A racking maker sells deep pallet lanes from its catalogue to warehouses that store many pallets of the same goods. Forklifts can't enter these lanes. The warehouses need a radio-controlled pallet shuttle: a battery cart that runs along the lane under the stored pallets, lifts one clear of the rails, carries it and sets it down. It moves only along its lane; a forklift carries it to the next one.

Each shuttle ships with a 2.4 m display length of lane, complete with its ends. The inside shape of the rails is fixed by racks already sold:

- 828 mm clear between the running ledges and 972 mm between the upright webs
- ledges 50 mm above the rails' underside, pallets resting 148 mm above the ledges
- rack arms up to 1250 mm apart

Anyone at either end must be able to stop the cart, and so must the remote. A stop pressed on the cart must not be cleared by radio.

| Need | Target or limit |
|---|---|
| Volume | 300 a year |
| Payload | 1500 kg, centre up to 50 mm off, either along or across |
| Pallet | 1200 mm across, 1000 mm along; sags up to 20 mm |
| Speed | at least 0.9 m/s empty, 0.7 m/s loaded |
| Lift or lower | within 5 s |
| Supply | 48 V; 8 h a charge at a mean of 150 W |
| Battery change | one person, no tools, at most 20 kg |
| Cart mass | at most 300 kg |
| Lane depth lost behind the last pallet | at most 260 mm |
| Runaway | lane end stops the loaded cart from full speed |
| Recovery of a dead, loaded cart | pull of at most 2 kN |
| Surroundings | dry, dusty, 0 to 50 °C |
| Works cost | about €5,000 |

The designer's answer:

**Height under a sagging pallet**

Height comes first. All heights here are from the underside of the rails. The pallet rests at 198 mm and may hang to 178 mm in the middle, while the wheels run at 50 mm. A flat-bottomed cart above the ledges would have at most 128 mm for everything. A planetary gearbox strong enough for the lift has a 130 mm flange, so that layout is out. I hang the body between the rails instead, with its belly at 22 mm. The price is that the cart can't stand on its wheels on a flat floor; it rests on its belly.

The middle of the cart carries nothing, so I keep it low: cover at 170 mm, screw heads at 172.2 mm. The pallet rides on two strips, each 180 mm wide, out near the rails where it sags less. Their ribbed treads reach 178.2 mm when lowered. That leaves 19.8 mm under a straight pallet and about 7 mm at the strips' inner edges under a sagging one. The middle cover screws keep 5.8 mm, which is the tightest place.

The wheels must fit between the ledge and the lowered strips, from 50 to 169 mm. I take 115 mm wheels, polyurethane on steel hubs. I carry 263 kg for the cart, near the upper end of my estimate. A wheel then takes 1763/4 = 441 kg, and 1500 × 50/(2 × 700) = 54 kg more when the load sits 50 mm off along the lane. I order wheels for 550 kg.

**Lifting 45 mm and holding it there**

The strips rise 45 mm, which puts the treads 25 mm above the rails. Four hydraulic cylinders would be compact, but they don't stay level without flow dividers, and they leak onto goods. Wedges at 1:4 need 180 mm of slide each and lose much of the effort to friction. I choose four cranks of 22.5 mm throw on two cross shafts. Both ends of the stroke are dead centres, so the load can't turn the gearing back.

Payload and strips make 15.1 kN, which asks 15.1 × 22.5 = 340 N m at mid-stroke. A sagging pallet adds friction because it bears inboard of the cranks and tips the strips. If its pressure centres 79 mm inboard of the crank rollers, each of the four guide pins sees 7.36 kN × 0.079/2 = 290 N m. At a friction of 0.15 this costs 130 N m at the cranks, 470 in all. The motor gives 1.6 N m × 373 × 0.83 = 495 N m through a 280:1 gearbox and 12-to-16-tooth chains.

If the pallet bore only on the strips' very edge, 112 mm inboard, the pins would see 412 N m and the cranks would ask about 525. That is above the rating but under the 700 N m peak, for less than 4 s. With the load 50 mm off to one side as well, that side's pins would see about 480 N m and 330 MPa in bending. Heat-treated 42CrMo4 carries that once; fatigue at the notch under the flange has to be worked out. The flange's four M8 screws keep it shut only to 455 N m, so screws or flange must grow.

One double sprocket drives a chain to each shaft. The two pulls oppose each other, which spares the gearbox bearing. At 470 N m each chain pulls about 235/0.0488 = 4.8 kN. With the load 50 mm off along the lane, one shaft carries 60% of it and its chain pulls about 5.5 kN, which is the whole dynamic strength of this size. The gearbox sits on a slide with 3 mm of travel either way. A millimetre shifts the shafts' timing by 2.3°, so weld error is adjusted out. Bronze slippers take up the slack runs.

**Driving and guiding**

Hub motors in two wheels would need matching drives, so I drive one axle by chain. The motor gives 1.9 N m × 17.65 × 0.92/0.0575 m = 536 N. Rolling at 0.025 takes 1763 × 9.81 × 0.025 = 432 N. Loaded, the peak of 1600 N stays below the grip of the rear pair, 8.6 kN × 0.3 = 2.6 kN. Empty, that grip is only about 0.4 kN, so the controller holds the pull to 0.3 kN while the strips are down.

The axles are 38 mm in the middle and 30 mm at the bearings. With the wheel 46.5 mm outside the bearing, bending there is 4.86 kN × 46.5 mm on a 30 mm section, or 85 MPa. Four guide rollers in corner blocks run between the webs with 1.5 mm of play a side, set by eccentric bushes.

**A frame that needs no boring mill**

The cost aim decides the frame. At 300 a year a casting pattern isn't worth its price, and line boring a metre-long weldment is slow. I weld the frame from laser-cut plate: S355 side plates of 10 mm and cross members of 8 mm, with end walls and belly of 5 mm S235. A 10 mm belly would add 31 kg and bring the cart close to its mass limit.

The shafts run in spherical roller bearings in turned housings. They follow warp and slope, so their seats in the side plates stay as the laser cuts them. Where strips and wheels roll the left side plate inward, two 15 mm braces between the chain runs tie it to the lift motor plate.

The strips are folded 5 mm channels under punched aluminium treads. Shafts, pins and housings are turned; cranks, guide blocks and corner blocks are milled from bar. Wheels, bearings, chains, sprockets, gearmotors and the electrics, except for one brake board, are bought. The rails are roll formed in 5 mm S355, grown outward so that their inside shape stays. I estimate about 210 MPa in them under the worst wheel, still to be tested.

**Lane ends**

A loaded runaway brings 0.5 × 1763 × 1.024² = 924 J. Two polyurethane buffers of 620 J are meant to take it, even with the load off centre and the drive still pushing. Behind the last pallet the depth is 80 mm of cart, 25 mm of overrun, 10 mm of steel face, 133 mm of buffer and 10 mm of end stop: 258 mm. Spring buffers with a longer stroke would be gentler but wouldn't fit in the 260 mm. Lugs 15 mm high on the rails place the last pallet, and a raised one clears them by 10 mm, or by an estimated 4 mm once everything bends under full load.

**Power, stops and cables**

A 48 V, 30 Ah pack drops into a well and plugs itself in, with the hatch as its lid. A latched safety relay opens when either end's button is pressed. The remote's stop contacts lie behind it, so radio can't clear a stop made on the cart. Cables pass the cross members in grommets and most are tied to two trays above the shafts. Nothing on the strips needs a cable.

**Assembly and service**

The frame is welded, tapped, reamed and coated. Corner blocks, end panels and gearmotors follow, then shafts, bearings, chains, wheels and cranks, then controls, strips and cover. The treads unscrew to bare the screws of guide pins and yokes. The guide rollers are set to a gauge first, because their screws can't be reached on the rails.

**Check**

- Payload: wheels at 495 of 550 kg, to be confirmed by the supplier. The lift is to be tested with a sagging pallet, where its margin is 5% or, on a sharp edge, negative at rated torque. So is the life of the lift chains, which have no margin with the load off centre. On a sharp edge as well, one pulls (0.6 × 340 + 185/2)/0.0488 = 6.1 kN, above its dynamic strength: its life must be worked out from the number of lifts, or a larger chain fitted. The guide pins' flanges miss a sharp edge with the load off to one side: 480 N m against the 455 that keeps them shut, so their screws or flanges must grow.
- Sagging pallet: met, 5.8 mm clear at the worst place.
- Speed: 1.02 m/s empty, met. I limit it to 0.8 m/s loaded, met if rolling resistance stays near 0.025.
- Lift: 180° at 48°/s is 3.7 s, met.
- Endurance: 1440 Wh/150 W = 9.6 h, met with a new pack if the mean draw holds. The shift needs 83% of the capacity, which the supplier must confirm for a cold, aged pack.
- Battery change: 14 kg of pack and 2 kg of hatch and handles, no tools, met.
- Mass: 245 to 265 kg estimated, to be weighed.
- Lost depth: 258 of 260 mm as drawn, but not yet shown, since a buffer over 135 mm long would miss it. I scaled the buffers' length from one of 490 J and the same diameter, 105 × 620/490 = 133 mm, to be confirmed by their supplier.
- Rack arms 1250 mm apart: the rails' stress is to be tested. Racking is designed for 1.4 times its load. Rails of 4 mm would see 260 MPa, and 1.4 × 260 = 364 MPa exceeds the 355 of S355. At 5 mm it is at most 260 × 4/5 = 208 MPa, and 1.4 × 208 = 291 MPa. Racks already sold may have thinner rails, which must be checked before a cart runs on them.
- Runaway: missed, because the end stops aren't sized to catch a pallet that slides on. The buffers hold the cart by only 1%, on a capacity their supplier has yet to confirm; if it falls short, they must be thicker. With the load 50 mm to one side the nearer one meets 0.55 × 924 = 508 J, and a drive still pushing adds up to 1600 × 0.133/2 = 106 J. That makes 614 of its 620 J; a buffer of 490 J would fall 124 J short. To be tested, as is how far the pallet slides. At a friction of 0.2 it needs 1.024²/(2 × 0.2 × 9.81) = 0.267 m and has 0.223 m, so it meets the end stops with about 130 J. They stand 37 mm above a raised pallet's underside. The force of that blow, the stops' thickness and their joints to rail and rack arm have to be worked out, and they may grow only toward the pallet and clear of the buffers' seats, so that they take no more depth: only 2 mm is left.
- Recovery: the brake has no hand release and holds 982 N. With gear losses and rolling that is about 1.5 kN at the hook slots. To be tested, since a brake can hold well above its rating; if the pull passes 2 kN, the brake needs a hand release.
- Changing lanes: forks take the cart under its belly; on a floor it stands on two 100 mm timbers, which must ship with it but aren't in the model yet, to let them in. To be tested.
- Stops: met at both ends and by radio. Both ends have the same latching mushroom. It has no light, but a plain lit button at the panel end would be harder to hit and wouldn't stay pressed.
- 0 to 50 °C and dust: to be tested; the body isn't sealed.
- Cost: not costed; prices at 300 a year must be added up against the €5,000 before release. Laser-cut plate, unbored seats and bought drives serve it.

The model below doesn't have end stops sized for a sliding pallet yet, nor guide pins whose flanges stay shut at 480 N m, and no cart may be released without them.

design.py (build123d, millimetres) builds the pieces and their assembly, and ends with product, the parts list, where each made piece names the folder of its shop programs. Its other words: bodies: what moves as one, the first standing still; joins: how the copies of a body hold; joints: a tree, each at 0 in the pose drawn; lifts_off: kept on by its weight, or free to be pulled out; stops: copies that meet at the end of a range; loops: pins that close a linkage; couples: gears, screws, belts and cables; cables: drawn only; order: each copy with the way it comes from, and how far; show: about six seconds of the product at work; stands: false if it is held, hung or bolted down; mounted: what a wall, door or bench holds; along: threaded on before the wire is fixed; carries: the load of its use; yearly: how many are made in a year; spec: the ratings, loads, sizes and flows of such a product; drives: what moves each axis; tools: tool points with their payload; unit: two parts of one bought reducer or screw. Part 1 of 4:

FILE: design.py
"""Two-way radio pallet shuttle for 1500 kg, standing in a piece of its rack lane.

x runs across the lane, y along it, z up from the underside of the rails. The lamp panel faces -y.
The body hangs between the rails: its belly lies below the ledges that the wheels run on.
"""
from functools import cache
from math import acos, atan2, cos, degrees, dist, hypot, pi, radians, sin, sqrt, tan

from build123d import *


# ---------------------------------------------------------------- frame
BODY_W, BODY_L, HULL_W = 957, 1070, 744
BELLY_Z, SHOULDER_Z, DECK_Z = 22, 113, 170
SIDE_T, PLATE, END_T, BELLY_T, SKIN = 10, 8, 5, 5, 2  # plate thicknesses
SIDE_X, END_Y = HULL_W / 2, BODY_L / 2  # outer faces
INNER_X, INNER_Y, FLOOR_Z, SEAT_Z = SIDE_X - SIDE_T, END_Y - END_T, BELLY_Z + BELLY_T, DECK_Z - SKIN
SIDE_TOP, STEP_Z, STEP_L = 158, 119, 11  # the frame steps down under the lift beams
CROSS_Y, CROSS_HALF, CROSS_ARM_X = 219, 288, 308  # cross members, with an arm that holds the top of the right side plate
CHAIN_GAP, HOUSING_GAP_X, HOUSING_GAP_H = (-298, 37), 345, 76  # room for the chains and the crank housing
BRACE_Y, BRACE_Z, BRACE_T = 178, (89, 126), 15  # braces hold the left side plate upright, between the runs of the chains
SWITCH_GAP, TOW_SLOT, TOW_AT = (44, 56), (60, 22), (90, 500)  # in the belly: room for a switch and its spanner, and the eye for a rescue hook
LEDGE_T, LEDGE_W = 5, 40
RELIEF_X, RELIEF = 295, (8, 7)  # notches in the end wall between cover and strips
CORNERS = [(s, e) for e in (-1, 1) for s in (-1, 1)]  # side and end: front left, front right, rear left, rear right
CLEAR = {3: 3.4, 4: 4.5, 6: 6.6, 8: 9, 10: 11}
PITCH = {3: 0.5, 4: 0.7, 6: 1, 8: 1.25, 10: 1.5, 12: 1, 18: 1, 22: 1}  # M12 x 1 and M18 x 1 sensors, M22 x 1 panel devices
ACCESS_D, CLOSE_8, LOOSE_4, LOOSE_8, CUT_PLAY = 14, 8.5, 5.5, 9.5, 0.3
EDGE_BREAK = 0.3  # x 45 degrees, on the cut edges of cover, hatch, fascias, end walls, belly and treads that a hand meets
CORNER_R = 1  # on the end wall's lower corners and at the mouths of its notches

# ---------------------------------------------------------------- lane
RAIL_L, RAIL_T, RAIL_R = 2400, 5, 5  # a wheel with 4.9 kN stresses it to 210 MPa, on rack arms up to 1250 apart; a short piece of the lane
LIP_X, WEB_X, RAIL_X, TRACK_Z, PALLET_Z = 414, 486, 550, 50, 198  # a rail 148 deep: the lowered cart passes under a pallet that sags by 20
RAIL_HOLE_D, LIP_HOLE_Z, WEB_HOLE_Z, RAIL_HOLE_PITCH, RAIL_HOLES = 12, 30.5, 160, 50, 47
STOP_T, STOP_X, STOP_Z, STOP_TOP, STOP_BEVEL = 10, 540, 130, 260, (22, 35)  # its step carries the cart's buffer
STOP_BOLTS = [(460, 24), (515, 24), (515, 168)]  # M10, to the rack's arm
BUFFER_D, BUFFER_L, BUFFER_AT, BUFFER_TAP = 70, 133, (444, 94), 13  # each takes 620 J, and the nearer one meets up to 614 with the load off centre and the drive pushing
TARGET_X, TARGET_H, TARGET_R = (380, 482), 80, 8  # the buffer's steel face: it spans the strike plate and is the lane-end laser's target
PALLET_L, OVERRUN = 1000, 25  # centred under the end pallet, the cart stands this far short of the buffers
PALLET_STOP, PALLET_STOP_X, PALLET_STOP_LEAD = (80, 15), 505, 5  # a lug on the rail's top, with a lead-in for a pallet that is set down; a raised pallet passes over it, so an overrun ends on the buffers

# ---------------------------------------------------------------- end panel; the far end has the same wall and fascia
FASCIA_W, FASCIA_H, FASCIA_Z, SCALLOP_R = 726, 127, 89.5, 43
NOTCH, NOTCH_R = (79, 31), 11
DISC_D, DISC_X = 78, -108
LAMP_XS, LAMP_Z, LAMP_SLOT = [98 + 60 * k for k in range(4)], 120, 40
PANEL_HOLE, PANEL_NOTCH, KEY_Z = 22.3, (3.2, 24.1), 42  # IEC 60947-5-1, 22 mm series, for walls of 1 to 6
LASER, LASER_Z, DISPLAY, DISPLAY_Z, DISPLAY_OPENING = (56, 25), 147, (40, 27), 93, (50, 35)
LASER_TILT = 4  # upward: the beam meets a stored pallet from 2.9 to 0.7 m ahead, and the encoder counts on
WINDOW_T, WINDOW_R, WINDOW_PLAY = 3, 2, 0.2
FASCIA_SCREWS = [(x, z) for x in (-312, -55, 55, 312) for z in (37, 142)]
LASER_SCREWS, DISPLAY_SCREWS = [(x, 130) for x in (-45, 45)], [(x, DISPLAY_Z) for x in (-32, 32)]
BUMPERS, BUMPER_D, BUMPER_L = [(x, 42) for x in (-287, 287)], 32, 66
EAR_T, MODULE_EAR, DISPLAY_DEEP, LASER_DEEP, BARREL_DEEP, BUMPER_STUD = 3, 4, 27, 45, 44, 20  # behind the wall

# ---------------------------------------------------------------- cover, hatch, battery
COVER_W, COVER_L, COVER_LIP = 586, 2 * INNER_Y - 1, 17
COVER_SCREW_Y, COVER_SCREW_XS = 507, {-1: (-268, -135, 0, 157, 268), 1: (-268, -135, 0, 135, 268)}
EYE, EYE_Y, EYE_XS, EYE_SCREW = (35, 10), 500, {-1: (-103, 125), 1: (-100, 100)}, 24  # slots of the pallet sensors
HATCH, HATCH_X, HATCH_GAP = (250, 440), 147, 1.5
HATCH_SCREWS = [(111 * s, 120 * e) for s, e in CORNERS]
HANDLE_D, HANDLE_W, HANDLE_R, HANDLE_LEG, HANDLE_Y, HANDLE_THREAD = 10, 100, 15, 105, 205, 16
HANDLE_Z, HANDLE_LIFT, HANDLE_TAB_Z, HANDLE_TAB_T = DECK_Z - HANDLE_D / 2, 58, 132, 12
HANDLE_SLOT, HANDLE_SLOT_Y = (114, 26), 198  # it leaves 15 beside the bar for the fingertips
CASE, CASE_X, RIM_T = (216, 368), 158, 8  # the pack and its well
CASE_LEAD, CASE_RIB = (10, 25), (40, 70)  # its foot tapers toward the well's walls, and a ramp at each end finds the cross members
WELL_T, WELL_H, WELL_FOOT, WELL_L, WELL_GAP = 4, 98, 35, 380, 1
WELL_SCREWS = [(-26, y) for y in (-160, 160)]  # from the wall's inner face
SOCKET, SOCKET_Y, SOCKET_Z, SOCKET_SCREW, POLE = (22, 50, 36), -76, 106, 33, 12
SHROUD, FUNNEL, PLUG_PLAY, CONTACT_D, CONTACT_Z = (14, 42, 20), 2.5, 0.6, 6, 97
WELL_X = CASE_X - CASE[0] / 2 - WELL_GAP
SOCKET_X = WELL_X - WELL_T - SOCKET[0] / 2

# ---------------------------------------------------------------- lift strips
STRIP_W, STROKE = 180, 45
STRIP_X = (BODY_W - STRIP_W) / 2
BEAM_T, BEAM_R, BEAM_H, BEAM_TOP = 5, 8, 46, 174
BEAM_L, CAP_H = 2 * (INNER_Y - 2 - BEAM_T), 52  # raised, the caps still reach below the end walls' top, so no gap opens for a finger
TREAD_L = BEAM_L + 2 * BEAM_T
TREAD_T, TREAD_XS, TREAD_Y = 3, (-64, 43), 260  # the tread plate unscrews, and lays bare the screws of pins and yokes
TREAD_END_Y = 495  # a flush pair of screws keeps each end down
TREAD_SCREWS = [(x, e * y) for x in TREAD_XS for y in (TREAD_Y, TREAD_END_Y) for e in (-1, 1)]
RIB_PERIOD, RIB_PITCH, RIB_W, RIB_H, RIB_LENGTHS, RIB_MARGIN = 82, 11, 4, 1.2, (42, 26, 12), 5
PAD_W, PAD_Y, PAD_Z = 152, (75, 295), BEAM_TOP - BEAM_T - PLATE
HEAD_HOLE = 21  # holes in the beam for the screws' heads

# ---------------------------------------------------------------- shafts and bearings
WHEEL_D, WHEEL_W, WHEEL_X, HUB_D, TYRE_R = 115, 50, 446, 95, 2  # a wheel carries 440 kg, and 495 with the load 50 off centre
AXLE_Y, AXLE_Z, LIFT_Y, LIFT_Z = 350, TRACK_Z + WHEEL_D / 2, 245, 98
SHAFT_D, CRANK_SEAT, SLIP, SEAT_TIGHT, RING_PLAY = 38, 25, 0.03, 0.015, 0.02  # the bearings' seats are m5 and H7
BORE, RING_D, RING_W, INNER_RING_D, RACE = 30, 62, 25, 42, (55, 19)  # sealed spherical roller bearing 22206: it follows the shafts' slope and the frame's warp
SEAT_D, FLANGE_D, BOLT_R, BARREL_D, LIP_D, LIP_T, END_PLAY = 70, 104, 44, 74, 54, 2.5, 1.5
# A spacer and a circlip locate each shaft's bearing on the side of the chains; the other bearing floats by END_PLAY.
SPACER, CLIP, CLIP_GROOVE = (50, RING_D, END_PLAY), (55, 65, 2), 2.15  # DIN 988, DIN 472
WHEEL_HOUSING = dict(spigot=7, flange=10, length=44, screw=8)
CRANK_HOUSING = dict(spigot=24.5, flange=10, length=10, screw=6)
HOUSING_BOLTS = [(BOLT_R * cos(radians(a)), BOLT_R * sin(radians(a))) for a in (45, 135, 225, 315)]
WHEEL_RING_X = SIDE_X + WHEEL_HOUSING["length"] - LIP_T - END_PLAY - RING_W  # the shafts' shoulders
CRANK_RING_X = SIDE_X + CRANK_HOUSING["length"] - LIP_T - END_PLAY - RING_W
WASHER_D, WASHER_T, RECESS_D, RECESS = 40, 8, 46, 9
WASHER_X = WHEEL_X + WHEEL_W / 2 - RECESS
AXLE_END, AXLE_TAP = WASHER_X - 1, 22
KEYS = {20: (6, 6, 3.5), 25: (8, 7, 4), 30: (8, 7, 4), 32: (10, 8, 5), 38: (10, 8, 5)}  # DIN 6885: width, height, depth in the shaft
WHEEL_KEY_L, WHEEL_KEY_X, SPROCKET_KEY_L, CRANK_KEY_L = 36, 438, 36, 20

# ---------------------------------------------------------------- cranks, yokes and guides
THROW = STROKE / 2
CRANK_X, CRANK_BOSS, CRANK_T = CRANK_RING_X + RING_W, 6, 16  # its boss bears on the bearing's inner ring
CRANK_R, CRANK_EAR, CRANK_NOSE, CRANK_L, CLAMP_X, CLAMP_TAP, SLIT = 22, 28, 36, CRANK_BOSS + CRANK_T, 19.5, 16, 2
LIFT_END, CRANK_KEY_X = CRANK_X + CRANK_L - 0.5, CRANK_X + CRANK_L / 2
ROLLER_BORE, ROLLER_D, ROLLER_W = 15, 35, 19  # track roller NATR 15
PIN_ROOT, PIN_SHIM, PIN_TAP = 1, (17, 24, 1), 12  # the shim clears the pin's root radius, DIN 988
PIN_L = PIN_SHIM[2] + ROLLER_W - 0.5
ROLLER_X, ROLLER_Z = CRANK_X + CRANK_L + PIN_SHIM[2], LIFT_Z - THROW
YOKE_T, YOKE_W, YOKE_LIP, YOKE_GAP, YOKE_PLAY, YOKE_SCREW, YOKE_TAP = 15, 104, 6, ROLLER_BORE + 2, 0.2, 32, 15
YOKE_X, YOKE_RUN, TAIL = ROLLER_X + ROLLER_W / 2, 2 * THROW + 3, (28, 27)
YOKE_TOP, YOKE_FOOT = PAD_Z - ROLLER_Z, -ROLLER_D / 2 - YOKE_LIP
GUIDE_X, GUIDE_Y, GUIDE_Z, GUIDE = 397, 115, 111, (56, 70, 80)
GUIDE_SCREWS, GUIDE_SINK = [(24 * s, 27 * e) for s, e in CORNERS], (15, 11)
GUIDE_DOWELS, GUIDE_DOWEL = [(-24, 0), (24, 0)], (8, 20)
GUARD_SCREWS, GUARD_TAP = GUIDE_DOWELS, 8
POST_D, POST_L, POST_FLANGE, POST_FLATS = 25, 136, (64, 8), 48
POST_BOLTS = [(14 * s, 20 * e) for s, e in CORNERS]  # M8 with 16 kN each, on bare steel: the flange stays shut to 455 N m
BUSH_D, BUSH_L, BUSH_PLAY, BUSH_TIGHT = 33, 20, 0.05, 0.05  # s6 in H7: the bushes stay tight in the warm aluminium block
POST_PLAY = 0.35  # off the pins: a strip may stand 2.2 higher on one roller than on the other before they cock
GUARD_L, GUARD_Z = 576, (56, 150)
LID_W, LID_SCREW_YS = 67, (-440, 0, 440)  # the lids over the chains
YOKE_HOLES = [(YOKE_X - STRIP_X, LIFT_Y + k * YOKE_SCREW) for k in (-1, 1)]
POST_HOLES = [(GUIDE_X - STRIP_X + u, GUIDE_Y + v) for u, v in POST_BOLTS]

# ---------------------------------------------------------------- drives
MOTOR_F, MOTOR_BOLT_R, MOTOR_PILOT, MOTOR_SHAFT, MOTOR_FLANGE, MOTOR_RPM = 80, 45, 70, 19, 8, 3000
MOTOR_BOLTS = [(MOTOR_BOLT_R * cos(radians(a)), MOTOR_BOLT_R * sin(radians(a))) for a in (45, 135, 225, 315)]
MOTOR_PLUGS, PLUG_TOP = (85, 45, 13), 50  # power, brake and encoder plug, from the motor's back
TRAVEL = dict(x=308, y=444, z=80, side=1, flange=90, body=88, length=110, pilot=80, bolts=70.7, screw=6, shaft=20, out=48, key=30, motor=160, ratio=15, phase=19)
LIFT = dict(x=-268, y=114.6, z=96, side=-1, flange=130, body=128, length=170, pilot=110, bolts=102.5, screw=8, shaft=32, out=82, key=63, motor=140, ratio=280, phase=3.5)
LIFT_SLIDE, LIFT_SLIDE_T, LIFT_SLIDE_SCREWS = (188, LIFT["flange"]), 10, [(78 * s, 45 * e) for s, e in CORNERS]  # the lift gearbox slides too, to time the two crank shafts
LIFT_PLATE_X = LIFT["x"] - LIFT_SLIDE_T - PLATE
SLIDE, SLIDE_SCREWS, TENSION = (138, 96), [(60 * s, 35 * e) for s, e in CORNERS], 6  # the travel gearbox slides on a plate of its own to tension its chain
TRAVEL_PLATE_Y, TRAVEL_PLATE_TOP, TRAVEL_PLATE_FOOT, KEYHOLE = TRAVEL["y"] - (SLIDE[0] + TENSION) / 2, 124, 45, 46
CHAIN_08B = dict(pitch=12.7, roller=8.5, tooth=7, inner=7.8, plate=1.5, high=11.8, pin=4.45, wide=17)  # ISO 606
CHAIN_12A = dict(pitch=19.05, roller=11.9, tooth=11.7, inner=12.6, plate=2.4, high=18, pin=5.95, wide=26)
MOTOR_TEETH, AXLE_TEETH, PINION_TEETH, LIFT_TEETH = 17, 20, 12, 16
TRAVEL_CHAIN_X, SHORT_CHAIN_X, LONG_CHAIN_X = 332, -318.5, -346.5
MOTOR_HUB, AXLE_HUB, LIFT_HUB, PINION_HUB, GRUB_AT = (52, 28), (60, 28), (70, 33), (50, 60), 17
LIFT_RECESS = (73, 6.5)  # in the lift sprocket's face, for the end of the crank housing
TRAVEL_KEY_X, LIFT_KEY_X = TRAVEL_CHAIN_X + 11, (SHORT_CHAIN_X + LONG_CHAIN_X) / 2
SLIPPER_D, SLIPPER_L, SLIPPER_TAP = 20, 56, 18
SLIPPERS = [(48.5, 134.5, (122, 145)), (182, 50.5, (43, 60))]  # y, z and the slot's ends: on the long chain's upper run and under the short one's lower run, which are always slack
HAND_HOLE, HAND_HOLE_Y = (150, 66), -55

# ---------------------------------------------------------------- corner blocks
BLOCK_W, BLOCK_L, BLOCK_LEG, BLOCK_Z, BLOCK_ARM_Z, BLOCK_TOP = 106, 110, 35, 27, 58, SHOULDER_Z - 1
NOSE_Y, STRIKE_T = 580, 4
BLOCK_Y = NOSE_Y - STRIKE_T
POCKET_X, POCKET_Z, POCKET_H, POCKET_L, POCKET_R = 413, 79.5, 23, 66, 11
STRIKE_WINDOW, STRIKE_SCREWS, STRIKE_TAP = (58, 21), [(464, 102), (401, 98)], 8
BLOCK_BOLT_Y, BLOCK_BOLT_ZS, BLOCK_TAP, ROLLER_TAP = 511, (62, 98), 18, 15
BLOCK_DOWEL_AT, BLOCK_DOWEL = (481, 80), (10, 24)  # it takes a blow's shear
GUIDE_ROLLER_D, GUIDE_ROLLER_W, GUIDE_ROLLER_BORE, GUIDE_ROLLER_Y, SIDE_PLAY = 50, 18, 15, 548, 1.5
GUIDE_ROLLER_X, ECCENTRIC, COLLAR = WEB_X - SIDE_PLAY - GUIDE_ROLLER_D / 2, 1.5, (21, 2.5)
COLLAR_FLATS, ROLLER_SHIM = 19, (8.4, 24, 2)
GUIDE_ROLLER_Z, WRENCH_HOLE = POCKET_Z + POCKET_H / 2 - ROLLER_SHIM[2] - GUIDE_ROLLER_W, 16
LANE = RAIL_L / 2 - BUFFER_L - STOP_T - NOSE_Y  # travel each way
END_PLACE = LANE - OVERRUN  # the middle of the end pallet

# ---------------------------------------------------------------- electrics
RAIL_SENSOR, RAIL_SENSOR_L = (404, 298, 32.5), 50  # its whole spot passes through the holes in the rail's lip
RAIL_SENSOR_D, RAIL_SENSOR_PITCH = 8, 1  # M8 x 1: slim enough to sit that low, just over the belly
LANE_SENSOR_X, LANE_SENSOR_L, LANE_SENSOR_IN, LANE_SENSOR_TAP = 423.5, 50, 22, 25  # it looks past the guide roller at the buffer plate, and may squint by a degree at 1.5 m
GLAND_D, GLAND_PITCH = 12, 1.5
LIFT_SENSOR_D, LIFT_SENSOR_L = 12, 60
LIFT_SENSOR_X, LIFT_SENSOR_Y, LIFT_TRIP = YOKE_X - YOKE_T / 2 - 2, -178, 3  # the tail's edges pass them this far from each end of the stroke
LIFT_SENSOR_ZS = (ROLLER_Z + YOKE_FOOT + LIFT_TRIP, ROLLER_Z + YOKE_FOOT + TAIL[1] + STROKE - LIFT_TRIP)
POWER_WAY, SIGNAL_WAY, SIDE_WAY, WAY_D = (-105, 145), (-50, 145), (295, LIFT_SENSOR_ZS[0]), 32
CONTROL, CONTROL_AT, CONTROL_T = (284, 256), (-129, -84), 6  # it leads the drive's heat into the belly
CONTROL_NOTCH = 18, 30  # in its corner, for the lift slide
CONTROL_Z = FLOOR_Z + CONTROL_T
CONTROL_SCREWS = [(CONTROL_AT[0] + 134 * s + CONTROL_NOTCH[0] * (s < 0 < e), CONTROL_AT[1] + 119 * e) for s, e in CORNERS]
DIN_AT, DIN_L, DIN_H, DIN_TOP = (-128, -165), 252, 7.5, 100  # EN 60715 rail, 35 x 7.5
DIN_SCREWS = [(DIN_AT[0] + x, DIN_AT[1]) for x in (-110, 110)]
PLC, SAFETY, RADIO, CONVERTER, FUSES = (-209, 90), (-152, 22.5), (-126, 27), (-85, 52), (-31, 54)  # place and width on the rail
BOARD, BOARD_AT, BOARD_T, STANDOFF, STANDOFF_D = (90, 110), (-202, -35), 1.6, 12, 4.2
BOARD_HOLES = [(39 * s, 49 * e) for s, e in CORNERS]
BOARD_Z = CONTROL_Z - CONTROL_T + STANDOFF
BOARD_PLUGS = dict(J1=(-22, -46), J7=(2, -46), J3=(20, -46), J2=(-27, 46), J5=(-9, 46), J6=(9, 46), J4=(27, 46))
DRIVE, DRIVE_EAR, LIFT_DRIVE_AT, TRAVEL_DRIVE_AT = (76, 120, 34), 66, (-104, -30), (-230, 425)
MAIN_FUSE_AT, MAIN_FUSE_EAR, STUD_Z = (-26, -64), 40, CONTROL_Z + 30
CONTACTOR_AT, CONTACTOR_EAR, CONTACTOR_TOP = (-30, 19), 27, CONTROL_Z + 62
HUB, HUB_Y, HUB_EAR, PORT_PITCH, PORT_H, PORT_Z = (136, 40, 22), 425, 74, 16, 14, 35  # sensor distributors
TRAY_X, TRAY_END, TRAY_Z, TRAY_T = (-215, 25), 375, 129, 3  # it keeps the cables off the shafts
TRAY_NOTCH, TRAY_WINDOW, TIE_SLOT, TIE_PITCH, TIE_YS = (105, 6), 46, (5, 10), 30, (252, 350)
ANTENNA_L = 45
CONTROL_TAPS = [*[(LIFT_DRIVE_AT[0], LIFT_DRIVE_AT[1] + k * DRIVE_EAR) for k in (-1, 1)],
                *[(MAIN_FUSE_AT[0], MAIN_FUSE_AT[1] + k * MAIN_FUSE_EAR) for k in (-1, 1)],
                *[(CONTACTOR_AT[0] + k * CONTACTOR_EAR, CONTACTOR_AT[1]) for k in (-1, 1)]]
BOARD_POSTS = [(BOARD_AT[0] + x, BOARD_AT[1] + y) for x, y in BOARD_HOLES]
FLOOR_SCREWS = [*[(TRAVEL_DRIVE_AT[0] + k * DRIVE_EAR, TRAVEL_DRIVE_AT[1]) for k in (-1, 1)],
                *[(SIGNAL_WAY[0] + s * HUB_EAR, e * HUB_Y) for s, e in CORNERS]]
WELL_FEET = [(CASE_X + s * (WELL_X - CASE_X + x), y) for s in (1, -1) for x, y in WELL_SCREWS]

BASE = (Align.CENTER, Align.CENTER, Align.MIN)
TOP = (Align.CENTER, Align.CENTER, Align.MAX)
HALF_TURN = Rot(0, 0, 180)


# ================================================================ sketches and features that many pieces share
def place(origin, z=(0, 0, 1), x=None):
    return Location(Plane(origin, x_dir=x, z_dir=z))


def flank(side, x, y, z):
    """A place at x whose z axis points to that side of the cart, with its y axis up."""
    return place((x, y, z), (side, 0, 0), (0, side, 0))


def panel(end, x, z, out=0):
    """A place on that end wall, x to the right as one faces it, with its z axis outward."""
    return place((-end * x, end * (END_Y + out), z), (0, end, 0), (-end, 0, 0))


def half_section(*points):
    """The half section (radius, z) of a turned piece."""
    with BuildSketch(Plane.XZ) as section:
        Polygon(*points, align=None)
    return section.sketch


def solid_section(profile):
    """The half section of a solid turned piece with that outside."""
    return half_section((0, profile[0][1]), *profile, (0, profile[-1][1]))


def bent_section(points, t, r):
    """The section of sheet t thick along a middle line with square bends of inner radius r."""
    ways = [(Vector(b) - Vector(a)).normalized() for a, b in zip(points, points[1:])]
    normals = [Vector(-w.Y, w.X) for w in ways]
    shifts = [normals[0], *(a + b for a, b in zip(normals, normals[1:])), normals[-1]]
    left, right = ([Vector(p) + n * (k * t / 2) for p, n in zip(points, shifts)] for k in (1, -1))
    with BuildSketch() as section:
        Polygon(*right, *left[::-1], align=None)
        for k in range(1, len(points) - 1):
            inside, outside = (left[k], right[k]) if ways[k - 1].cross(ways[k]).Z > 0 else (right[k], left[k])
            fillet(section.vertices().sort_by_distance(inside)[0], r)
            fillet(section.vertices().sort_by_distance(outside)[0], r + t)
    return section.sketch


def holes(points, d):
    """Round holes in the open sketch."""
    with Locations(*points):
        Circle(d / 2, mode=Mode.SUBTRACT)


def core_depth(d, depth):
    return depth + 3 * PITCH[d]


def blind_taps(places, d, depth):
    """Tapped holes in the open part, each with its tap drill three pitches deeper."""
    with Locations(*places):
        Hole(d / 2, depth)
        Cylinder((d - PITCH[d]) / 2, core_depth(d, depth), align=TOP, mode=Mode.SUBTRACT)


def dowel_holes(places, d, length):
    """Reamed holes in the open part, for dowels that stand out as far as a side plate is thick."""
    with Locations(*places):
        Hole(d / 2, length - SIDE_T + 1)
        Cylinder((d - 0.3) / 2, length - SIDE_T + 3, align=TOP, mode=Mode.SUBTRACT)


def sink_d(d):
    return 2.24 * d  # ISO 10642 head


def keyway_top(d):
    return d / 2 + KEYS[d][1] - KEYS[d][2] + 0.3


def key_top(d):
    return d / 2 + KEYS[d][1] - KEYS[d][2]


def gearbox_bolts(drive):
    return [(s * drive["bolts"] / 2, e * drive["bolts"] / 2) for s, e in CORNERS]


# ================================================================ chain geometry
def pitch_r(chain, teeth):
    return chain["pitch"] / (2 * sin(pi / teeth))


def seated_rollers(chain, wheel, source, target):
    """The rollers on a sprocket (y, z, teeth, angle of the tooth over its keyway), anticlockwise; the chain comes from one circle (y, z, r) and leaves for another."""
    y, z, teeth, keyway = wheel
    r, half = pitch_r(chain, teeth), pi / teeth
    first, last = (atan2(v - z, u - y) + k * (acos((r - other) / hypot(u - y, v - z)) - half) for (u, v, other), k in ((source, 1), (target, -1)))
    turns = sorted((radians(keyway) + (2 * k + 1) * half - first) % (2 * pi) for k in range(teeth))
    return [Vector(y + r * cos(first + a), z + r * sin(first + a)) for a in turns if a <= (last - first) % (2 * pi)]


def chain_rollers(chain, driver, driven, knee=None):
    """The rollers' centres, anticlockwise round two sprockets; the run that leaves the driver is slack, and a slipper may bend it at knee."""
    one, other = ((y, z, pitch_r(chain, teeth)) for y, z, teeth, _ in (driver, driven))
    bend = knee and (*knee, 0)
    arcs = [seated_rollers(chain, driver, other, bend or other), *([[Vector(knee)]] if knee else []), seated_rollers(chain, driven, bend or one, one)]
    rollers = []
    for arc, after in zip(arcs, arcs[1:] + arcs[:1]):
        span = after[0] - arc[-1]
        step, links = span.normalized() * chain["pitch"], round(span.length / chain["pitch"])
        rollers += arc + [arc[-1] + step + (span - step * 2) * (k / (links - 2)) for k in range(links - 1)]
    return rollers


PINION, KNEE = (LIFT["y"], LIFT["z"], PINION_TEETH, 90 + LIFT["phase"]), (SLIPPER_D + CHAIN_12A["high"]) / 2 + 1.2
TRAVEL_LOOP = ((TRAVEL["y"], TRAVEL["z"], MOTOR_TEETH, 90 + TRAVEL["phase"]), (AXLE_Y, AXLE_Z, AXLE_TEETH, 90))
LONG_LOOP, SHORT_LOOP = ((PINION, (e * LIFT_Y, LIFT_Z, LIFT_TEETH, 90), (y, z + e * KNEE)) for e, (y, z, _) in zip((-1, 1), SLIPPERS))
# Each lift sprocket has its keyway on a tooth's centre line, so the tight runs hold both shafts' keys upright together with the gearbox at its drawn place.
# The slide reaches that place from 3 to either side, whatever the weld did, and trims the timing by 2.3 degrees a mm until the four rollers stand level.
# Each chain has 4.5 of spare length for that, which its slipper takes up without touching the timing. Both chains are changed together at 0.5% stretch.


# ================================================================ welded frame
def side_taps(side):
    """Thread size and places (along, up) in a side plate, as seen from outside."""
    taps = {6: [(e * LIFT_Y + u, LIFT_Z + v) for e in (-1, 1) for u, v in HOUSING_BOLTS],
            8: [(e * y + u, z + v) for e in (-1, 1) for y, z, bolts in ((AXLE_Y, AXLE_Z, HOUSING_BOLTS), (GUIDE_Y, GUIDE_Z, GUIDE_SCREWS)) for u, v in bolts]}
    if side > 0:
        taps[LIFT_SENSOR_D] = [(LIFT_SENSOR_Y, z) for z in LIFT_SENSOR_ZS]
    return taps


SIDE_SEATS, SIDE_GLAND = [(e * y, z) for e in (-1, 1) for y, z in ((AXLE_Y, AXLE_Z), (LIFT_Y, LIFT_Z))], (-HUB_Y, POCKET_Z)
RAIL_SENSOR_TAPS = [(e * RAIL_SENSOR[1], RAIL_SENSOR[2]) for e in (-1, 1)]
SIDE_DOWELS = {GUIDE_DOWEL[0]: [(e * GUIDE_Y + u, GUIDE_Z + v) for e in (-1, 1) for u, v in GUIDE_DOWELS],
               BLOCK_DOWEL[0]: [(e * BLOCK_DOWEL_AT[0], BLOCK_DOWEL_AT[1]) for e in (-1, 1)]}


def side_plate(side):
    with BuildPart() as plate:
        with BuildSketch():
            with Locations((0, FLOOR_Z)):
                Rectangle(2 * INNER_Y, STEP_Z - FLOOR_Z, align=(Align.CENTER, Align.MIN))
                Rectangle(2 * (INNER_Y - STEP_L), SIDE_TOP - FLOOR_Z, align=(Align.CENTER, Align.MIN))
            holes(SIDE_SEATS, SEAT_D)
            holes([(e * BLOCK_BOLT_Y, z) for e in (-1, 1) for z in BLOCK_BOLT_ZS], CLEAR[10])
            holes([SIDE_GLAND], GLAND_D)
            holes(RAIL_SENSOR_TAPS, RAIL_SENSOR_D)
            if side < 0:
                for y, _, (low, high) in SLIPPERS:
                    with Locations((-y, (low + high) / 2)):
                        SlotCenterToCenter(high - low, CLEAR[8], rotation=90, mode=Mode.SUBTRACT)
            for d, points in [*side_taps(side).items(), *SIDE_DOWELS.items()]:
                holes(points, d)
        extrude(amount=SIDE_T)
        blind_taps([place((y, SIDE_TOP, SIDE_T / 2), (0, 1, 0)) for y in LID_SCREW_YS], 4, GUARD_TAP)
    return plate.part


def make_right_side_plate():
    return side_plate(1)


def make_left_side_plate():
    return side_plate(-1)


END_TAPS, PANEL_HOLES = {4: FASCIA_SCREWS + DISPLAY_SCREWS + LASER_SCREWS}, [*((x, LAMP_Z) for x in LAMP_XS), (0, KEY_Z)]


@cache
def make_end_wall():
    with BuildPart() as wall:
        with BuildSketch() as outline:
            with Locations((0, DECK_Z)):
                Rectangle(HULL_W, DECK_Z - BELLY_Z, align=(Align.CENTER, Align.MAX))
                Rectangle(BODY_W, DECK_Z - SHOULDER_Z, align=(Align.CENTER, Align.MAX))
            fillet(outline.vertices().group_by(Axis.X)[0] + outline.vertices().group_by(Axis.X)[-1], 2)
            with Locations((-RELIEF_X, DECK_Z), (RELIEF_X, DECK_Z)):
                RectangleRounded(RELIEF[0], 2 * RELIEF[1], 2, mode=Mode.SUBTRACT)
            levels = outline.vertices().filter_by_position(Axis.X, -SIDE_X - 1, SIDE_X + 1).group_by(Axis.Y)
            fillet(levels[0] + levels[-1], CORNER_R)
            for (w, h), z in ((DISPLAY, DISPLAY_Z), (LASER, LASER_Z)):
                with Locations((0, z)):
                    RectangleRounded(w + 2 * WINDOW_PLAY, h + 2 * WINDOW_PLAY, WINDOW_R, mode=Mode.SUBTRACT)
            holes(PANEL_HOLES, PANEL_HOLE)
            with Locations(*PANEL_HOLES):
                Rectangle(PANEL_NOTCH[0], PANEL_NOTCH[1] - PANEL_HOLE / 2, align=(Align.CENTER, Align.MIN), mode=Mode.SUBTRACT)
            holes(BUMPERS, CLEAR[8])
            holes(END_TAPS[4], 4)
        extrude(amount=END_T)
    return wall.part


@cache
def make_cross_member():
    with BuildPart() as member:
        with BuildSketch() as outline:
            with Locations((0, FLOOR_Z)):
                Rectangle(2 * INNER_X, STEP_Z - FLOOR_Z, align=(Align.CENTER, Align.MIN))
                Rectangle(2 * CROSS_HALF, SEAT_Z - FLOOR_Z, align=(Align.CENTER, Align.MIN))
            with Locations((CROSS_ARM_X, FLOOR_Z)):
                Rectangle(INNER_X - CROSS_ARM_X, SIDE_TOP - 1 - FLOOR_Z, align=Align.MIN)
            fillet(outline.vertices().filter_by_position(Axis.Y, STEP_Z - 1, STEP_Z + 1).filter_by_position(Axis.X, CROSS_HALF - 1, CROSS_ARM_X + 1), 8)
            for corner, high, align in ((CHAIN_GAP, DECK_Z, (Align.MAX, Align.MIN)), ((HOUSING_GAP_X, LIFT_Z), HOUSING_GAP_H, (Align.MIN, Align.CENTER))):
                with Locations(corner):
                    RectangleRounded(STRIP_W, high, 10, align=align, mode=Mode.SUBTRACT)
            with Locations((HATCH_X, SEAT_Z)):
                Rectangle(HATCH[0] + 4, 4, mode=Mode.SUBTRACT)  # the hatch stays clear of it
            holes([POWER_WAY, SIGNAL_WAY, SIDE_WAY], WAY_D)
        extrude(amount=PLATE / 2, both=True)
    return member.part


@cache
def make_side_brace():
    """From the left side plate to the lift motor plate."""
    with BuildPart() as brace:
        with BuildSketch():
            with Locations((-INNER_X, BRACE_Z[0])):
                Rectangle(INNER_X + LIFT_PLATE_X, BRACE_Z[1] - BRACE_Z[0], align=Align.MIN)
        extrude(amount=BRACE_T / 2, both=True)
    return brace.part


BELLY_TAPS = CONTROL_SCREWS + FLOOR_SCREWS + WELL_FEET


def make_belly_plate():
    with BuildPart() as belly:
        with BuildSketch():
            Rectangle(HULL_W, 2 * INNER_Y)
            with GridLocations(0, 2 * INNER_Y, 1, 2):
                RectangleRounded(SWITCH_GAP[0], 2 * SWITCH_GAP[1], 6, mode=Mode.SUBTRACT)
            with Locations(*[(TOW_AT[0], e * TOW_AT[1]) for e in (-1, 1)]):
                SlotOverall(*TOW_SLOT, mode=Mode.SUBTRACT)
            holes(BELLY_TAPS, 4)
        extrude(amount=BELLY_T)
    return belly.part


def make_travel_motor_plate():
    """The gearbox drops into its fork; the slide's screws are reached from inboard, clear of the chain."""
    y, step, foot = TRAVEL_PLATE_Y, INNER_Y - STEP_L, TRAVEL_PLATE_FOOT
    with BuildPart() as plate:
        with BuildSketch():
            Polygon((y - foot, FLOOR_Z), (INNER_Y, FLOOR_Z), (INNER_Y, STEP_Z), (step, STEP_Z), (step, TRAVEL_PLATE_TOP), (y, TRAVEL_PLATE_TOP), (y, FLOOR_Z + foot), align=None)
            with Locations((TRAVEL["y"], TRAVEL["z"])):
                with Locations((0, -TRAVEL["flange"] / 2 - 2)):
                    RectangleRounded(TRAVEL["flange"] + TENSION, DECK_Z, 6, align=(Align.CENTER, Align.MIN), mode=Mode.SUBTRACT)
                with Locations(*SLIDE_SCREWS):
                    SlotCenterToCenter(TENSION, CLEAR[6], mode=Mode.SUBTRACT)
            holes([(BLOCK_BOLT_Y, z) for z in BLOCK_BOLT_ZS], ACCESS_D)
        extrude(amount=PLATE)
    return plate.part


def make_gearbox_slide():
    with BuildPart() as plate:
        with BuildSketch():
            RectangleRounded(*SLIDE, 4)
            Circle((TRAVEL["pilot"] + CUT_PLAY) / 2, mode=Mode.SUBTRACT)
            holes(SLIDE_SCREWS, 6)
        extrude(amount=PLATE)
        with Locations(*[(u, v, PLATE) for u, v in gearbox_bolts(TRAVEL)]):  # the chain runs over these screws
            CounterSinkHole(CLEAR[6] / 2, sink_d(6) / 2, counter_sink_angle=90)
    return plate.part


def make_lift_slide():
    """The gearbox is screwed to it on the bench; its own screws stand in slots, and are reached from inboard."""
    with BuildPart() as plate:
        with BuildSketch():
            RectangleRounded(*LIFT_SLIDE, 4)
            Circle((LIFT["pilot"] + CUT_PLAY) / 2, mode=Mode.SUBTRACT)
            with Locations(*LIFT_SLIDE_SCREWS):
                SlotCenterToCenter(TENSION, CLEAR[8], mode=Mode.SUBTRACT)
        extrude(amount=LIFT_SLIDE_T)
        with Locations(*[(u, v, LIFT_SLIDE_T) for u, v in gearbox_bolts(LIFT)]):
            CounterSinkHole(CLEAR[8] / 2, sink_d(8) / 2, counter_sink_angle=90)
    return plate.part


LIFT_PLATE_TAPS = [(LIFT["y"] + u, LIFT["z"] + v) for u, v in LIFT_SLIDE_SCREWS]


def make_lift_motor_plate():
    with BuildPart() as plate:
        with BuildSketch():
            with Locations((0, FLOOR_Z)):
                Rectangle(2 * CROSS_Y - PLATE, SIDE_TOP - FLOOR_Z, align=(Align.CENTER, Align.MIN))
            with Locations((LIFT["y"], LIFT["z"])):
                Circle(KEYHOLE / 2, mode=Mode.SUBTRACT)
                Rectangle(KEYHOLE, DECK_Z, align=(Align.CENTER, Align.MIN), mode=Mode.SUBTRACT)  # the gearbox's shaft comes in from above
            holes(LIFT_PLATE_TAPS, 8)
            with Locations((HAND_HOLE_Y, LIFT["z"])):
                SlotOverall(*HAND_HOLE, mode=Mode.SUBTRACT)  # the way to the long chain's connecting link
        extrude(amount=PLATE)
    return plate.part


@cache
def make_cable_tray():
    """Welded to a cross member below its grommets; the cables are tied down through its slots."""
    start, middle = CROSS_Y + PLATE / 2, sum(TRAY_X) / 2
    with BuildPart() as tray:
        with BuildSketch() as outline:
            with Locations((middle, start)):
                Rectangle(TRAY_X[1] - TRAY_X[0], TRAY_END - start, align=(Align.CENTER, Align.MIN))
            fillet(outline.vertices().group_by(Axis.Y)[-1], 10)
            with Locations(((POWER_WAY[0] + SIGNAL_WAY[0]) / 2, start)):
                Rectangle(TRAY_NOTCH[0], 2 * TRAY_NOTCH[1], mode=Mode.SUBTRACT)
            with Locations((SIGNAL_WAY[0], RAIL_SENSOR[1])):
                RectangleRounded(TRAY_WINDOW, TRAY_WINDOW, 8, mode=Mode.SUBTRACT)
            with Locations(*[(middle, y) for y in TIE_YS]), GridLocations(TIE_PITCH, 0, int((TRAY_X[1] - TRAY_X[0]) / TIE_PITCH), 1):
                SlotOverall(*TIE_SLOT[::-1], rotation=90, mode=Mode.SUBTRACT)
        extrude(amount=TRAY_T / 2, both=True)
    return tray.part


def ledge_taps(end):
    return [(x, end * (COVER_SCREW_Y - EYE_Y)) for x in COVER_SCREW_XS[end]]


def ledge_sinks(end):
    return [(x + k * EYE_SCREW, 0) for x in EYE_XS[end] for k in (-1, 1)]


def ledge(end):
    """The flat bar that carries the cover's end and the pallet sensors."""
    with BuildPart() as bar:
        with BuildSketch():
            with Locations((0, end * (INNER_Y - LEDGE_W / 2 - EYE_Y))):
                Rectangle(2 * CROSS_HALF, LEDGE_W)
            with Locations(*[(x, 0) for x in EYE_XS[end]]):
                RectangleRounded(*EYE, 2, mode=Mode.SUBTRACT)
            holes(ledge_taps(end), 4)
        extrude(amount=LEDGE_T)
        with Locations(*[(x, y, LEDGE_T) for x, y in ledge_sinks(end)]):
            CounterSinkHole(CLEAR[3] / 2, sink_d(3) / 2, counter_sink_angle=90)
    return bar.part


def make_front_ledge():
    return ledge(-1)


def make_rear_ledge():
    return ledge(1)


# ================================================================ skin
@cache
def make_fascia():
    with BuildPart() as fascia:
        with BuildSketch():
            with Locations((0, FASCIA_Z)):
                Rectangle(FASCIA_W, FASCIA_H)
                with GridLocations(FASCIA_W, FASCIA_H, 2, 2):
                    Circle(SCALLOP_R, mode=Mode.SUBTRACT)
                with GridLocations(0, FASCIA_H, 1, 2):
                    RectangleRounded(NOTCH[0], 2 * NOTCH[1], NOTCH_R, mode=Mode.SUBTRACT)
            with Locations(((LAMP_XS[0] + LAMP_XS[-1]) / 2, LAMP_Z)):
                SlotCenterToCenter(LAMP_XS[-1] - LAMP_XS[0], LAMP_SLOT, mode=Mode.SUBTRACT)
            with Locations((0, DISPLAY_Z)):
                RectangleRounded(*DISPLAY_OPENING, WINDOW_R, mode=Mode.SUBTRACT)
            holes([(DISC_X, FASCIA_Z)], DISC_D)
            holes(FASCIA_SCREWS, CLEAR[4])
            holes(BUMPERS, CLEAR[8])
        extrude(amount=SKIN)
    return fascia.part


def window(size):
    with BuildPart() as pane:
        with BuildSketch():
            RectangleRounded(*size, WINDOW_R)
        extrude(amount=WINDOW_T)
    return pane.part


def make_display_window():
    return window(DISPLAY)


def make_laser_window():
    return window(LASER)


COVER_SCREWS = [(x, e * COVER_SCREW_Y) for e in (-1, 1) for x in COVER_SCREW_XS[e]]
EYES = [(x, e * EYE_Y) for e in (-1, 1) for x in EYE_XS[e]]


def cover_openings():
    with BuildSketch() as openings:
        with Locations((HATCH_X, 0)):
            RectangleRounded(HATCH[0] + 2 * HATCH_GAP, HATCH[1] + 2 * HATCH_GAP, 3 + HATCH_GAP)
        with Locations(*EYES):
            RectangleRounded(*EYE, 2)
        with Locations(*COVER_SCREWS):
            Circle(LOOSE_4 / 2)
    return openings.sketch


def make_cover():
    x, z = (COVER_W - SKIN) / 2, SKIN / 2
    with BuildPart() as cover:
        extrude(Plane.XZ * bent_section([(-x, SKIN - COVER_LIP), (-x, z), (x, z), (x, SKIN - COVER_LIP)], SKIN, SKIN), amount=COVER_L / 2, both=True)
        extrude(cover_openings(), amount=SKIN, mode=Mode.SUBTRACT)
    return cover.part


def make_hatch():
    with BuildPart() as hatch:
        with BuildSketch():
            RectangleRounded(*HATCH, 3)
            with GridLocations(0, 2 * HANDLE_SLOT_Y, 1, 2):
                RectangleRounded(*HANDLE_SLOT, HANDLE_D / 2, mode=Mode.SUBTRACT)
            holes(HATCH_SCREWS, CLEAR[4])
        extrude(amount=SKIN)
    return hatch.part


@cache
def make_handle():
    """A bail that lies flush in its slot, and pulls up until its nuts meet the pack."""
    x = HANDLE_W / 2
    with BuildPart() as handle:
        with BuildLine(Plane.XZ) as path:
            FilletPolyline((-x, -HANDLE_LEG), (-x, 0), (x, 0), (x, -HANDLE_LEG), radius=HANDLE_R)
        with BuildSketch(Plane((-x, 0, -HANDLE_LEG))):
            Circle(HANDLE_D / 2)
        sweep(path=path.line)
    return handle.part


@cache
def make_side_guard():
    with BuildPart() as guard:
        with BuildSketch():
            with Locations((0, sum(GUARD_Z) / 2)):
                RectangleRounded(GUARD_L, GUARD_Z[1] - GUARD_Z[0], 8)
            holes([(e * GUIDE_Y + u, GUIDE_Z + v) for e in (-1, 1) for u, v in GUARD_SCREWS], LOOSE_4)
        extrude(amount=SKIN)
    return guard.part


@cache
def make_chain_guard():  # it shuts the bay under a raised strip
    with BuildPart() as guard:
        with BuildSketch():
            RectangleRounded(LID_W, 2 * (INNER_Y - STEP_L), 2, align=(Align.MAX, Align.CENTER))
            holes([(-SIDE_T / 2, y) for y in LID_SCREW_YS], CLEAR[4])
        extrude(amount=SKIN)
    return guard.part


# ================================================================ corner blocks
def block_outline():
    """The L of a corner block, from the side plate's outer face."""
    with BuildSketch() as outline:
        Polygon((0, BLOCK_Z), (BLOCK_LEG, BLOCK_Z), (BLOCK_LEG, BLOCK_ARM_Z), (BLOCK_W, BLOCK_ARM_Z), (BLOCK_W, BLOCK_TOP), (0, BLOCK_TOP), align=None)
    return outline.sketch


BLOCK_SCREWS = [(x - SIDE_X, z) for x, z in STRIKE_SCREWS]
ROLLER_BOLT = (GUIDE_ROLLER_X - SIDE_X, BLOCK_Y - GUIDE_ROLLER_Y + ECCENTRIC)


@cache
def corner_block():
    """Its front is y = 0; the pocket for the guide roller opens forward and toward the rail."""
    with BuildPart() as block:
        extrude(Plane.XZ * block_outline(), amount=BLOCK_L, dir=(0, 1, 0))
        with BuildSketch(Plane.YZ.offset(POCKET_X - SIDE_X)):
            with Locations((0, POCKET_Z)):
                RectangleRounded(2 * POCKET_L, POCKET_H, POCKET_R)
        extrude(amount=BLOCK_W, mode=Mode.SUBTRACT)
        with Locations((*ROLLER_BOLT, POCKET_Z)):
            Cylinder(WRENCH_HOLE / 2, POCKET_Z, align=TOP, mode=Mode.SUBTRACT)
        blind_taps([place((*ROLLER_BOLT, POCKET_Z + POCKET_H / 2), (0, 0, -1))], 8, ROLLER_TAP)
        blind_taps([place((0, BLOCK_Y - BLOCK_BOLT_Y, z), (-1, 0, 0)) for z in BLOCK_BOLT_ZS], 10, BLOCK_TAP)
        dowel_holes([place((0, BLOCK_Y - BLOCK_DOWEL_AT[0], BLOCK_DOWEL_AT[1]), (-1, 0, 0))], *BLOCK_DOWEL)
        blind_taps([place((x, 0, z), (0, -1, 0)) for x, z in BLOCK_SCREWS], 4, STRIKE_TAP)
    return block.part


LANE_SENSOR_SEAT = (LANE_SENSOR_X - SIDE_X, BLOCK_L, POCKET_Z)


@cache
def make_right_corner_block():
    """The lane-end sensor screws in from behind and looks out through the pocket."""
    with BuildPart() as block:
        add(corner_block())
        with Locations(place(LANE_SENSOR_SEAT, (0, 1, 0))):
            Hole((18 - PITCH[18]) / 2, BLOCK_L - POCKET_L + POCKET_R)
            Hole(18 / 2, LANE_SENSOR_TAP)
    return block.part

@cache
def make_left_corner_block():
    with BuildPart() as block:
        add(corner_block())
        mirror(about=Plane.YZ, mode=Mode.REPLACE)
    return block.part


def strike_plate(side):
    """Its screws lie flush, so that the buffer plate meets a flat face; the right one has the window for the lane-end laser."""
    with BuildPart() as plate:
        with BuildSketch() as outline:
            add(block_outline())
            fillet(outline.vertices(), 2)
            if side > 0:
                with Locations((POCKET_X - SIDE_X, POCKET_Z)):
                    RectangleRounded(*STRIKE_WINDOW, 2, align=(Align.MIN, Align.CENTER), mode=Mode.SUBTRACT)
        extrude(amount=STRIKE_T)
        with Locations(*[(x, z, STRIKE_T) for x, z in BLOCK_SCREWS]):
            CounterSinkHole(CLEAR[4] / 2, sink_d(4) / 2, counter_sink_angle=90)
        if side < 0:
            mirror(about=Plane.YZ, mode=Mode.REPLACE)
    return plate.part


@cache
def make_strike_plate():
    return strike_plate(1)


@cache
def make_blind_strike_plate():
    return strike_plate(-1)


BUSH_R = (GUIDE_ROLLER_BORE - SLIP) / 2
BUSH_PROFILE = [(BUSH_R - 0.5, GUIDE_ROLLER_W - 0.5), (BUSH_R, GUIDE_ROLLER_W - 1), (BUSH_R, 0), (COLLAR[0] / 2, 0), (COLLAR[0] / 2, -COLLAR[1])]


@cache
def make_eccentric_bush():  # turning it sets the guide roller to the rail
    with BuildPart() as bush:
        revolve(solid_section(BUSH_PROFILE), Axis.Z)
        with Locations((0, ECCENTRIC)):
            Hole(CLOSE_8 / 2)
        Box(COLLAR_FLATS, 2 * COLLAR[0], 3 * GUIDE_ROLLER_W, mode=Mode.INTERSECT)  # flats for a thin spanner
    return bush.part


# ================================================================ lift strips
BEAM_HOLES = [(x, e * y) for e in (-1, 1) for x, y in YOKE_HOLES + POST_HOLES]


@cache
def make_lift_beam():
    """A channel, open below; z = 0 is its top."""
    x, z = (STRIP_W - BEAM_T) / 2, -BEAM_T / 2
    with BuildPart() as beam:
        extrude(Plane.XZ * bent_section([(-x, -BEAM_H), (-x, z), (x, z), (x, -BEAM_H)], BEAM_T, BEAM_R), amount=BEAM_L / 2, both=True)
        with Locations(*BEAM_HOLES):
            Hole(HEAD_HOLE / 2)
        with Locations(*TREAD_SCREWS):
            Hole(4 / 2)
    return beam.part


@cache
def make_beam_cap():
    with BuildPart() as cap:
        with BuildSketch() as outline:
            Rectangle(STRIP_W, CAP_H, align=(Align.CENTER, Align.MAX))
            fillet(outline.vertices(), 2)
        extrude(amount=BEAM_T / 2, both=True)
    return cap.part


@cache
def make_beam_pad():
    with BuildPart() as pad:
        with BuildSketch():
            with Locations((0, sum(PAD_Y) / 2)):
                RectangleRounded(PAD_W, PAD_Y[1] - PAD_Y[0], 6)
            holes(YOKE_HOLES + [(x, TREAD_Y) for x in TREAD_XS], CLEAR[8])
            holes(POST_HOLES, LOOSE_8)  # the pins find their bushes before they are screwed tight
        extrude(amount=PLATE / 2, both=True)
    return pad.part


@cache
def tread_ribs():
    """Five-bar chequer: (x, y, length, angle) of each rib; ribs are cut short at edges and screws."""
    ribs, half, unit = [], RIB_PERIOD / 2, sqrt(0.5)
    reach = (STRIP_W / 2 - RIB_MARGIN - RIB_W - RIB_H, TREAD_L / 2 - RIB_MARGIN - RIB_W - RIB_H)
    columns, rows = int(STRIP_W / RIB_PERIOD) + 1, int(TREAD_L / RIB_PERIOD) + 1
    for i in range(-columns, columns + 1):
        for j in range(-rows, rows + 1):
            if (i + j) % 2:
                continue
            lean = 1 if i % 2 else -1
            for bar in range(-2, 3):
                x, y = i * half - lean * bar * RIB_PITCH * unit, j * half + bar * RIB_PITCH * unit
                spot = lambda s: (x + s * unit, y + lean * s * unit)
                free = lambda s: abs(spot(s)[0]) <= reach[0] and abs(spot(s)[1]) <= reach[1] and all(dist(spot(s), p) > sink_d(4) / 2 + 2 * RIB_MARGIN for p in TREAD_SCREWS)
                fits = [(length, s) for length in RIB_LENGTHS for s in sorted(range((length - RIB_LENGTHS[0]) // 2, (RIB_LENGTHS[0] - length) // 2 + 1), key=abs)
                        if all(free(s + k) for k in range(-length // 2, length // 2 + 1))]
                if fits:
                    ribs.append((*(round(v, 1) for v in spot(fits[0][1])), fits[0][0], 45 * lean))
    return ribs


def rib(length):
    with BuildPart() as ridge:
        with BuildSketch():
            Rectangle(length + 2 * RIB_H, RIB_W + 2 * RIB_H)
        extrude(amount=RIB_H, taper=45)
    return ridge.part


@cache
def make_tread_plate():
    """Rolled chequer plate is not in stock, so the ribs are embossed from below"""
    shapes = {length: rib(length) for length in RIB_LENGTHS}
    with BuildPart() as plate:
        Box(STRIP_W, TREAD_L, TREAD_T, align=BASE)
        with Locations(*[(x, y, TREAD_T) for x, y in TREAD_SCREWS]):
            CounterSinkHole(CLEAR[4] / 2, sink_d(4) / 2, counter_sink_angle=90)
        for z, mode in ((TREAD_T, Mode.ADD), (0, Mode.SUBTRACT)):
            add([Location((x, y, z), angle) * shapes[length] for x, y, length, angle in tread_ribs()], mode=mode, clean=False)
    return plate.part


def yoke_outline():
    with BuildSketch() as outline:
        x, tail = YOKE_W / 2, YOKE_FOOT + TAIL[1]
        Polygon((x, YOKE_FOOT), (x, YOKE_TOP), (-x, YOKE_TOP), (-x, tail), (-x - TAIL[0], tail), (-x - TAIL[0], YOKE_FOOT), align=None)
        fillet(outline.vertices().filter_by_position(Axis.Y, YOKE_FOOT, tail), 5)
        Rectangle(YOKE_GAP, -2 * YOKE_FOOT, align=(Align.CENTER, Align.MAX), mode=Mode.SUBTRACT)
        chamfer(outline.vertices().group_by(Axis.Y)[0].filter_by_position(Axis.X, -YOKE_GAP, YOKE_GAP), 2)
    return outline.sketch


@cache
def make_yoke():
    """The roller runs in its slot, and the gap below lets it down over the bare crank pin; the tail works the two lift switches."""
    with BuildPart() as yoke:
        with BuildSketch():
            add(yoke_outline())
            with Locations((0, -YOKE_PLAY / 2)):
                SlotCenterToCenter(YOKE_RUN, ROLLER_D + YOKE_PLAY, mode=Mode.SUBTRACT)
        extrude(amount=YOKE_T / 2, both=True)
        blind_taps([place((k * YOKE_SCREW, YOKE_TOP, 0), (0, 1, 0)) for k in (-1, 1)], 8, YOKE_TAP)
    return yoke.part


POST_R, POST_ROOT = (POST_D - POST_PLAY) / 2, 1.5
POST_PROFILE = [(POST_R - 1, -POST_L), (POST_R, 2 - POST_L), (POST_R, -POST_FLANGE[1] - POST_ROOT), (POST_R + POST_ROOT, -POST_FLANGE[1]),
                (POST_FLANGE[0] / 2, -POST_FLANGE[1]), (POST_FLANGE[0] / 2, 0)]


@cache
def make_guide_pin():
    with BuildPart() as pin:
        revolve(solid_section(POST_PROFILE), Axis.Z)
        Box(POST_FLATS, 2 * POST_FLANGE[0], 3 * POST_L, mode=Mode.INTERSECT)  # the flats pass the side plate
        with Locations(*POST_BOLTS):
            Hole(8 / 2)
    return pin.part


@cache
def make_guide_block():
    """z = 0 lies on the side plate; the two bushes stand along y."""
    deep, wide, high = GUIDE
    with BuildPart() as block:
        Box(wide, high, deep, align=BASE)
        with Locations(place((0, 0, GUIDE_X - SIDE_X), (0, 1, 0))):
            Hole(BUSH_D / 2)
        chamfer(block.edges().filter_by(GeomType.CIRCLE), 0.5)
        with Locations(*[(u, v, deep) for u, v in GUIDE_SCREWS]):
            CounterBoreHole(CLEAR[8] / 2, GUIDE_SINK[0] / 2, GUIDE_SINK[1])
        blind_taps([(u, v, deep) for u, v in GUARD_SCREWS], 4, GUARD_TAP)
        dowel_holes([place((u, v, 0), (0, 0, -1)) for u, v in GUIDE_DOWELS], *GUIDE_DOWEL)
    return block.part


# ================================================================ shafts, housings, cranks
def shaft_half(steps):
    """(radius, z) from the middle to one end, through steps (diameter, end), each led in by a chamfer."""
    points, start = [], 0
    for d, end in steps:
        lead = 1 if d == SHAFT_D else 0.5  # the bearings ask for a shoulder of 36
        points += [(d / 2, start), (d / 2, end - lead), (d / 2 - lead, end)]
        start = end
    return points


AXLE_STEPS = [(SHAFT_D, WHEEL_RING_X), (BORE + SEAT_TIGHT, WHEEL_RING_X + RING_W - 1), (BORE - SLIP, AXLE_END)]
LIFT_STEPS = [(SHAFT_D, CRANK_RING_X), (BORE + SEAT_TIGHT, CRANK_X - 0.5), (CRANK_SEAT - SLIP, LIFT_END)]
IDLER_KEYWAYS = [(BORE, k * WHEEL_KEY_X, WHEEL_KEY_L) for k in (-1, 1)]  # on diameter, middle, length
DRIVE_KEYWAYS = IDLER_KEYWAYS + [(SHAFT_D, TRAVEL_KEY_X, SPROCKET_KEY_L)]
LIFT_KEYWAYS = [(SHAFT_D, LIFT_KEY_X, SPROCKET_KEY_L), *[(CRANK_SEAT, k * (CRANK_KEY_X + 4), CRANK_KEY_L + 8) for k in (-1, 1)]]


def shaft_profile(steps):
    """As shaft_half, but a step that is only a change of fit has no chamfer."""
    points = shaft_half(steps)
    for k in range(len(steps) - 2, -1, -1):
        if steps[k][0] - steps[k + 1][0] < 1:
            points[3 * k + 1:3 * k + 3] = [(steps[k][0] / 2, steps[k][1] - 0.5)]
    return points[1:]


def shaft(steps, keyways, tap=0):
    half, end = shaft_profile(steps), steps[-1][1]
    with BuildPart() as part:
        revolve(half_section((0, -end), *[(r, -z) for r, z in half[::-1]], *half, (0, end)), Axis.Z)
        for d, middle, length in keyways:
            with BuildSketch(Plane((0, d / 2 - KEYS[d][2], middle), x_dir=(0, 0, 1), z_dir=(0, 1, 0))):
                SlotOverall(length, KEYS[d][0])
            extrude(amount=d / 2, mode=Mode.SUBTRACT)
        if tap:
            blind_taps([place((0, 0, k * end), (0, 0, k)) for k in (-1, 1)], tap, AXLE_TAP)
    return part.part


def make_drive_axle():
    return shaft(AXLE_STEPS, DRIVE_KEYWAYS, 10)


def make_idler_axle():
    return shaft(AXLE_STEPS, IDLER_KEYWAYS, 10)


@cache
def make_lift_shaft():
    return shaft(LIFT_STEPS, LIFT_KEYWAYS)


def housing_profiles(spigot, flange, length, screw):
    """Outside and inside (radius, z), each from the spigot's end outward."""
    r, seat, floor = (SEAT_D - CUT_PLAY) / 2, (RING_D + RING_PLAY) / 2, length - LIP_T
    outside = [(r - 1, -spigot), (r, 1 - spigot), (r, 0), (FLANGE_D / 2, 0), (FLANGE_D / 2, flange - 0.5), (FLANGE_D / 2 - 0.5, flange)]
    if length > flange:
        outside += [(BARREL_D / 2, flange), (BARREL_D / 2, length - 1), (BARREL_D / 2 - 1, length)]
    return outside, [(seat + 1, -spigot), (seat, 1 - spigot), (seat, floor), (LIP_D / 2, floor), (LIP_D / 2, length)]


def clip_z(size):
    """The flank of the circlip's groove that is toward the bearing."""
    return size["length"] - LIP_T - END_PLAY - RING_W
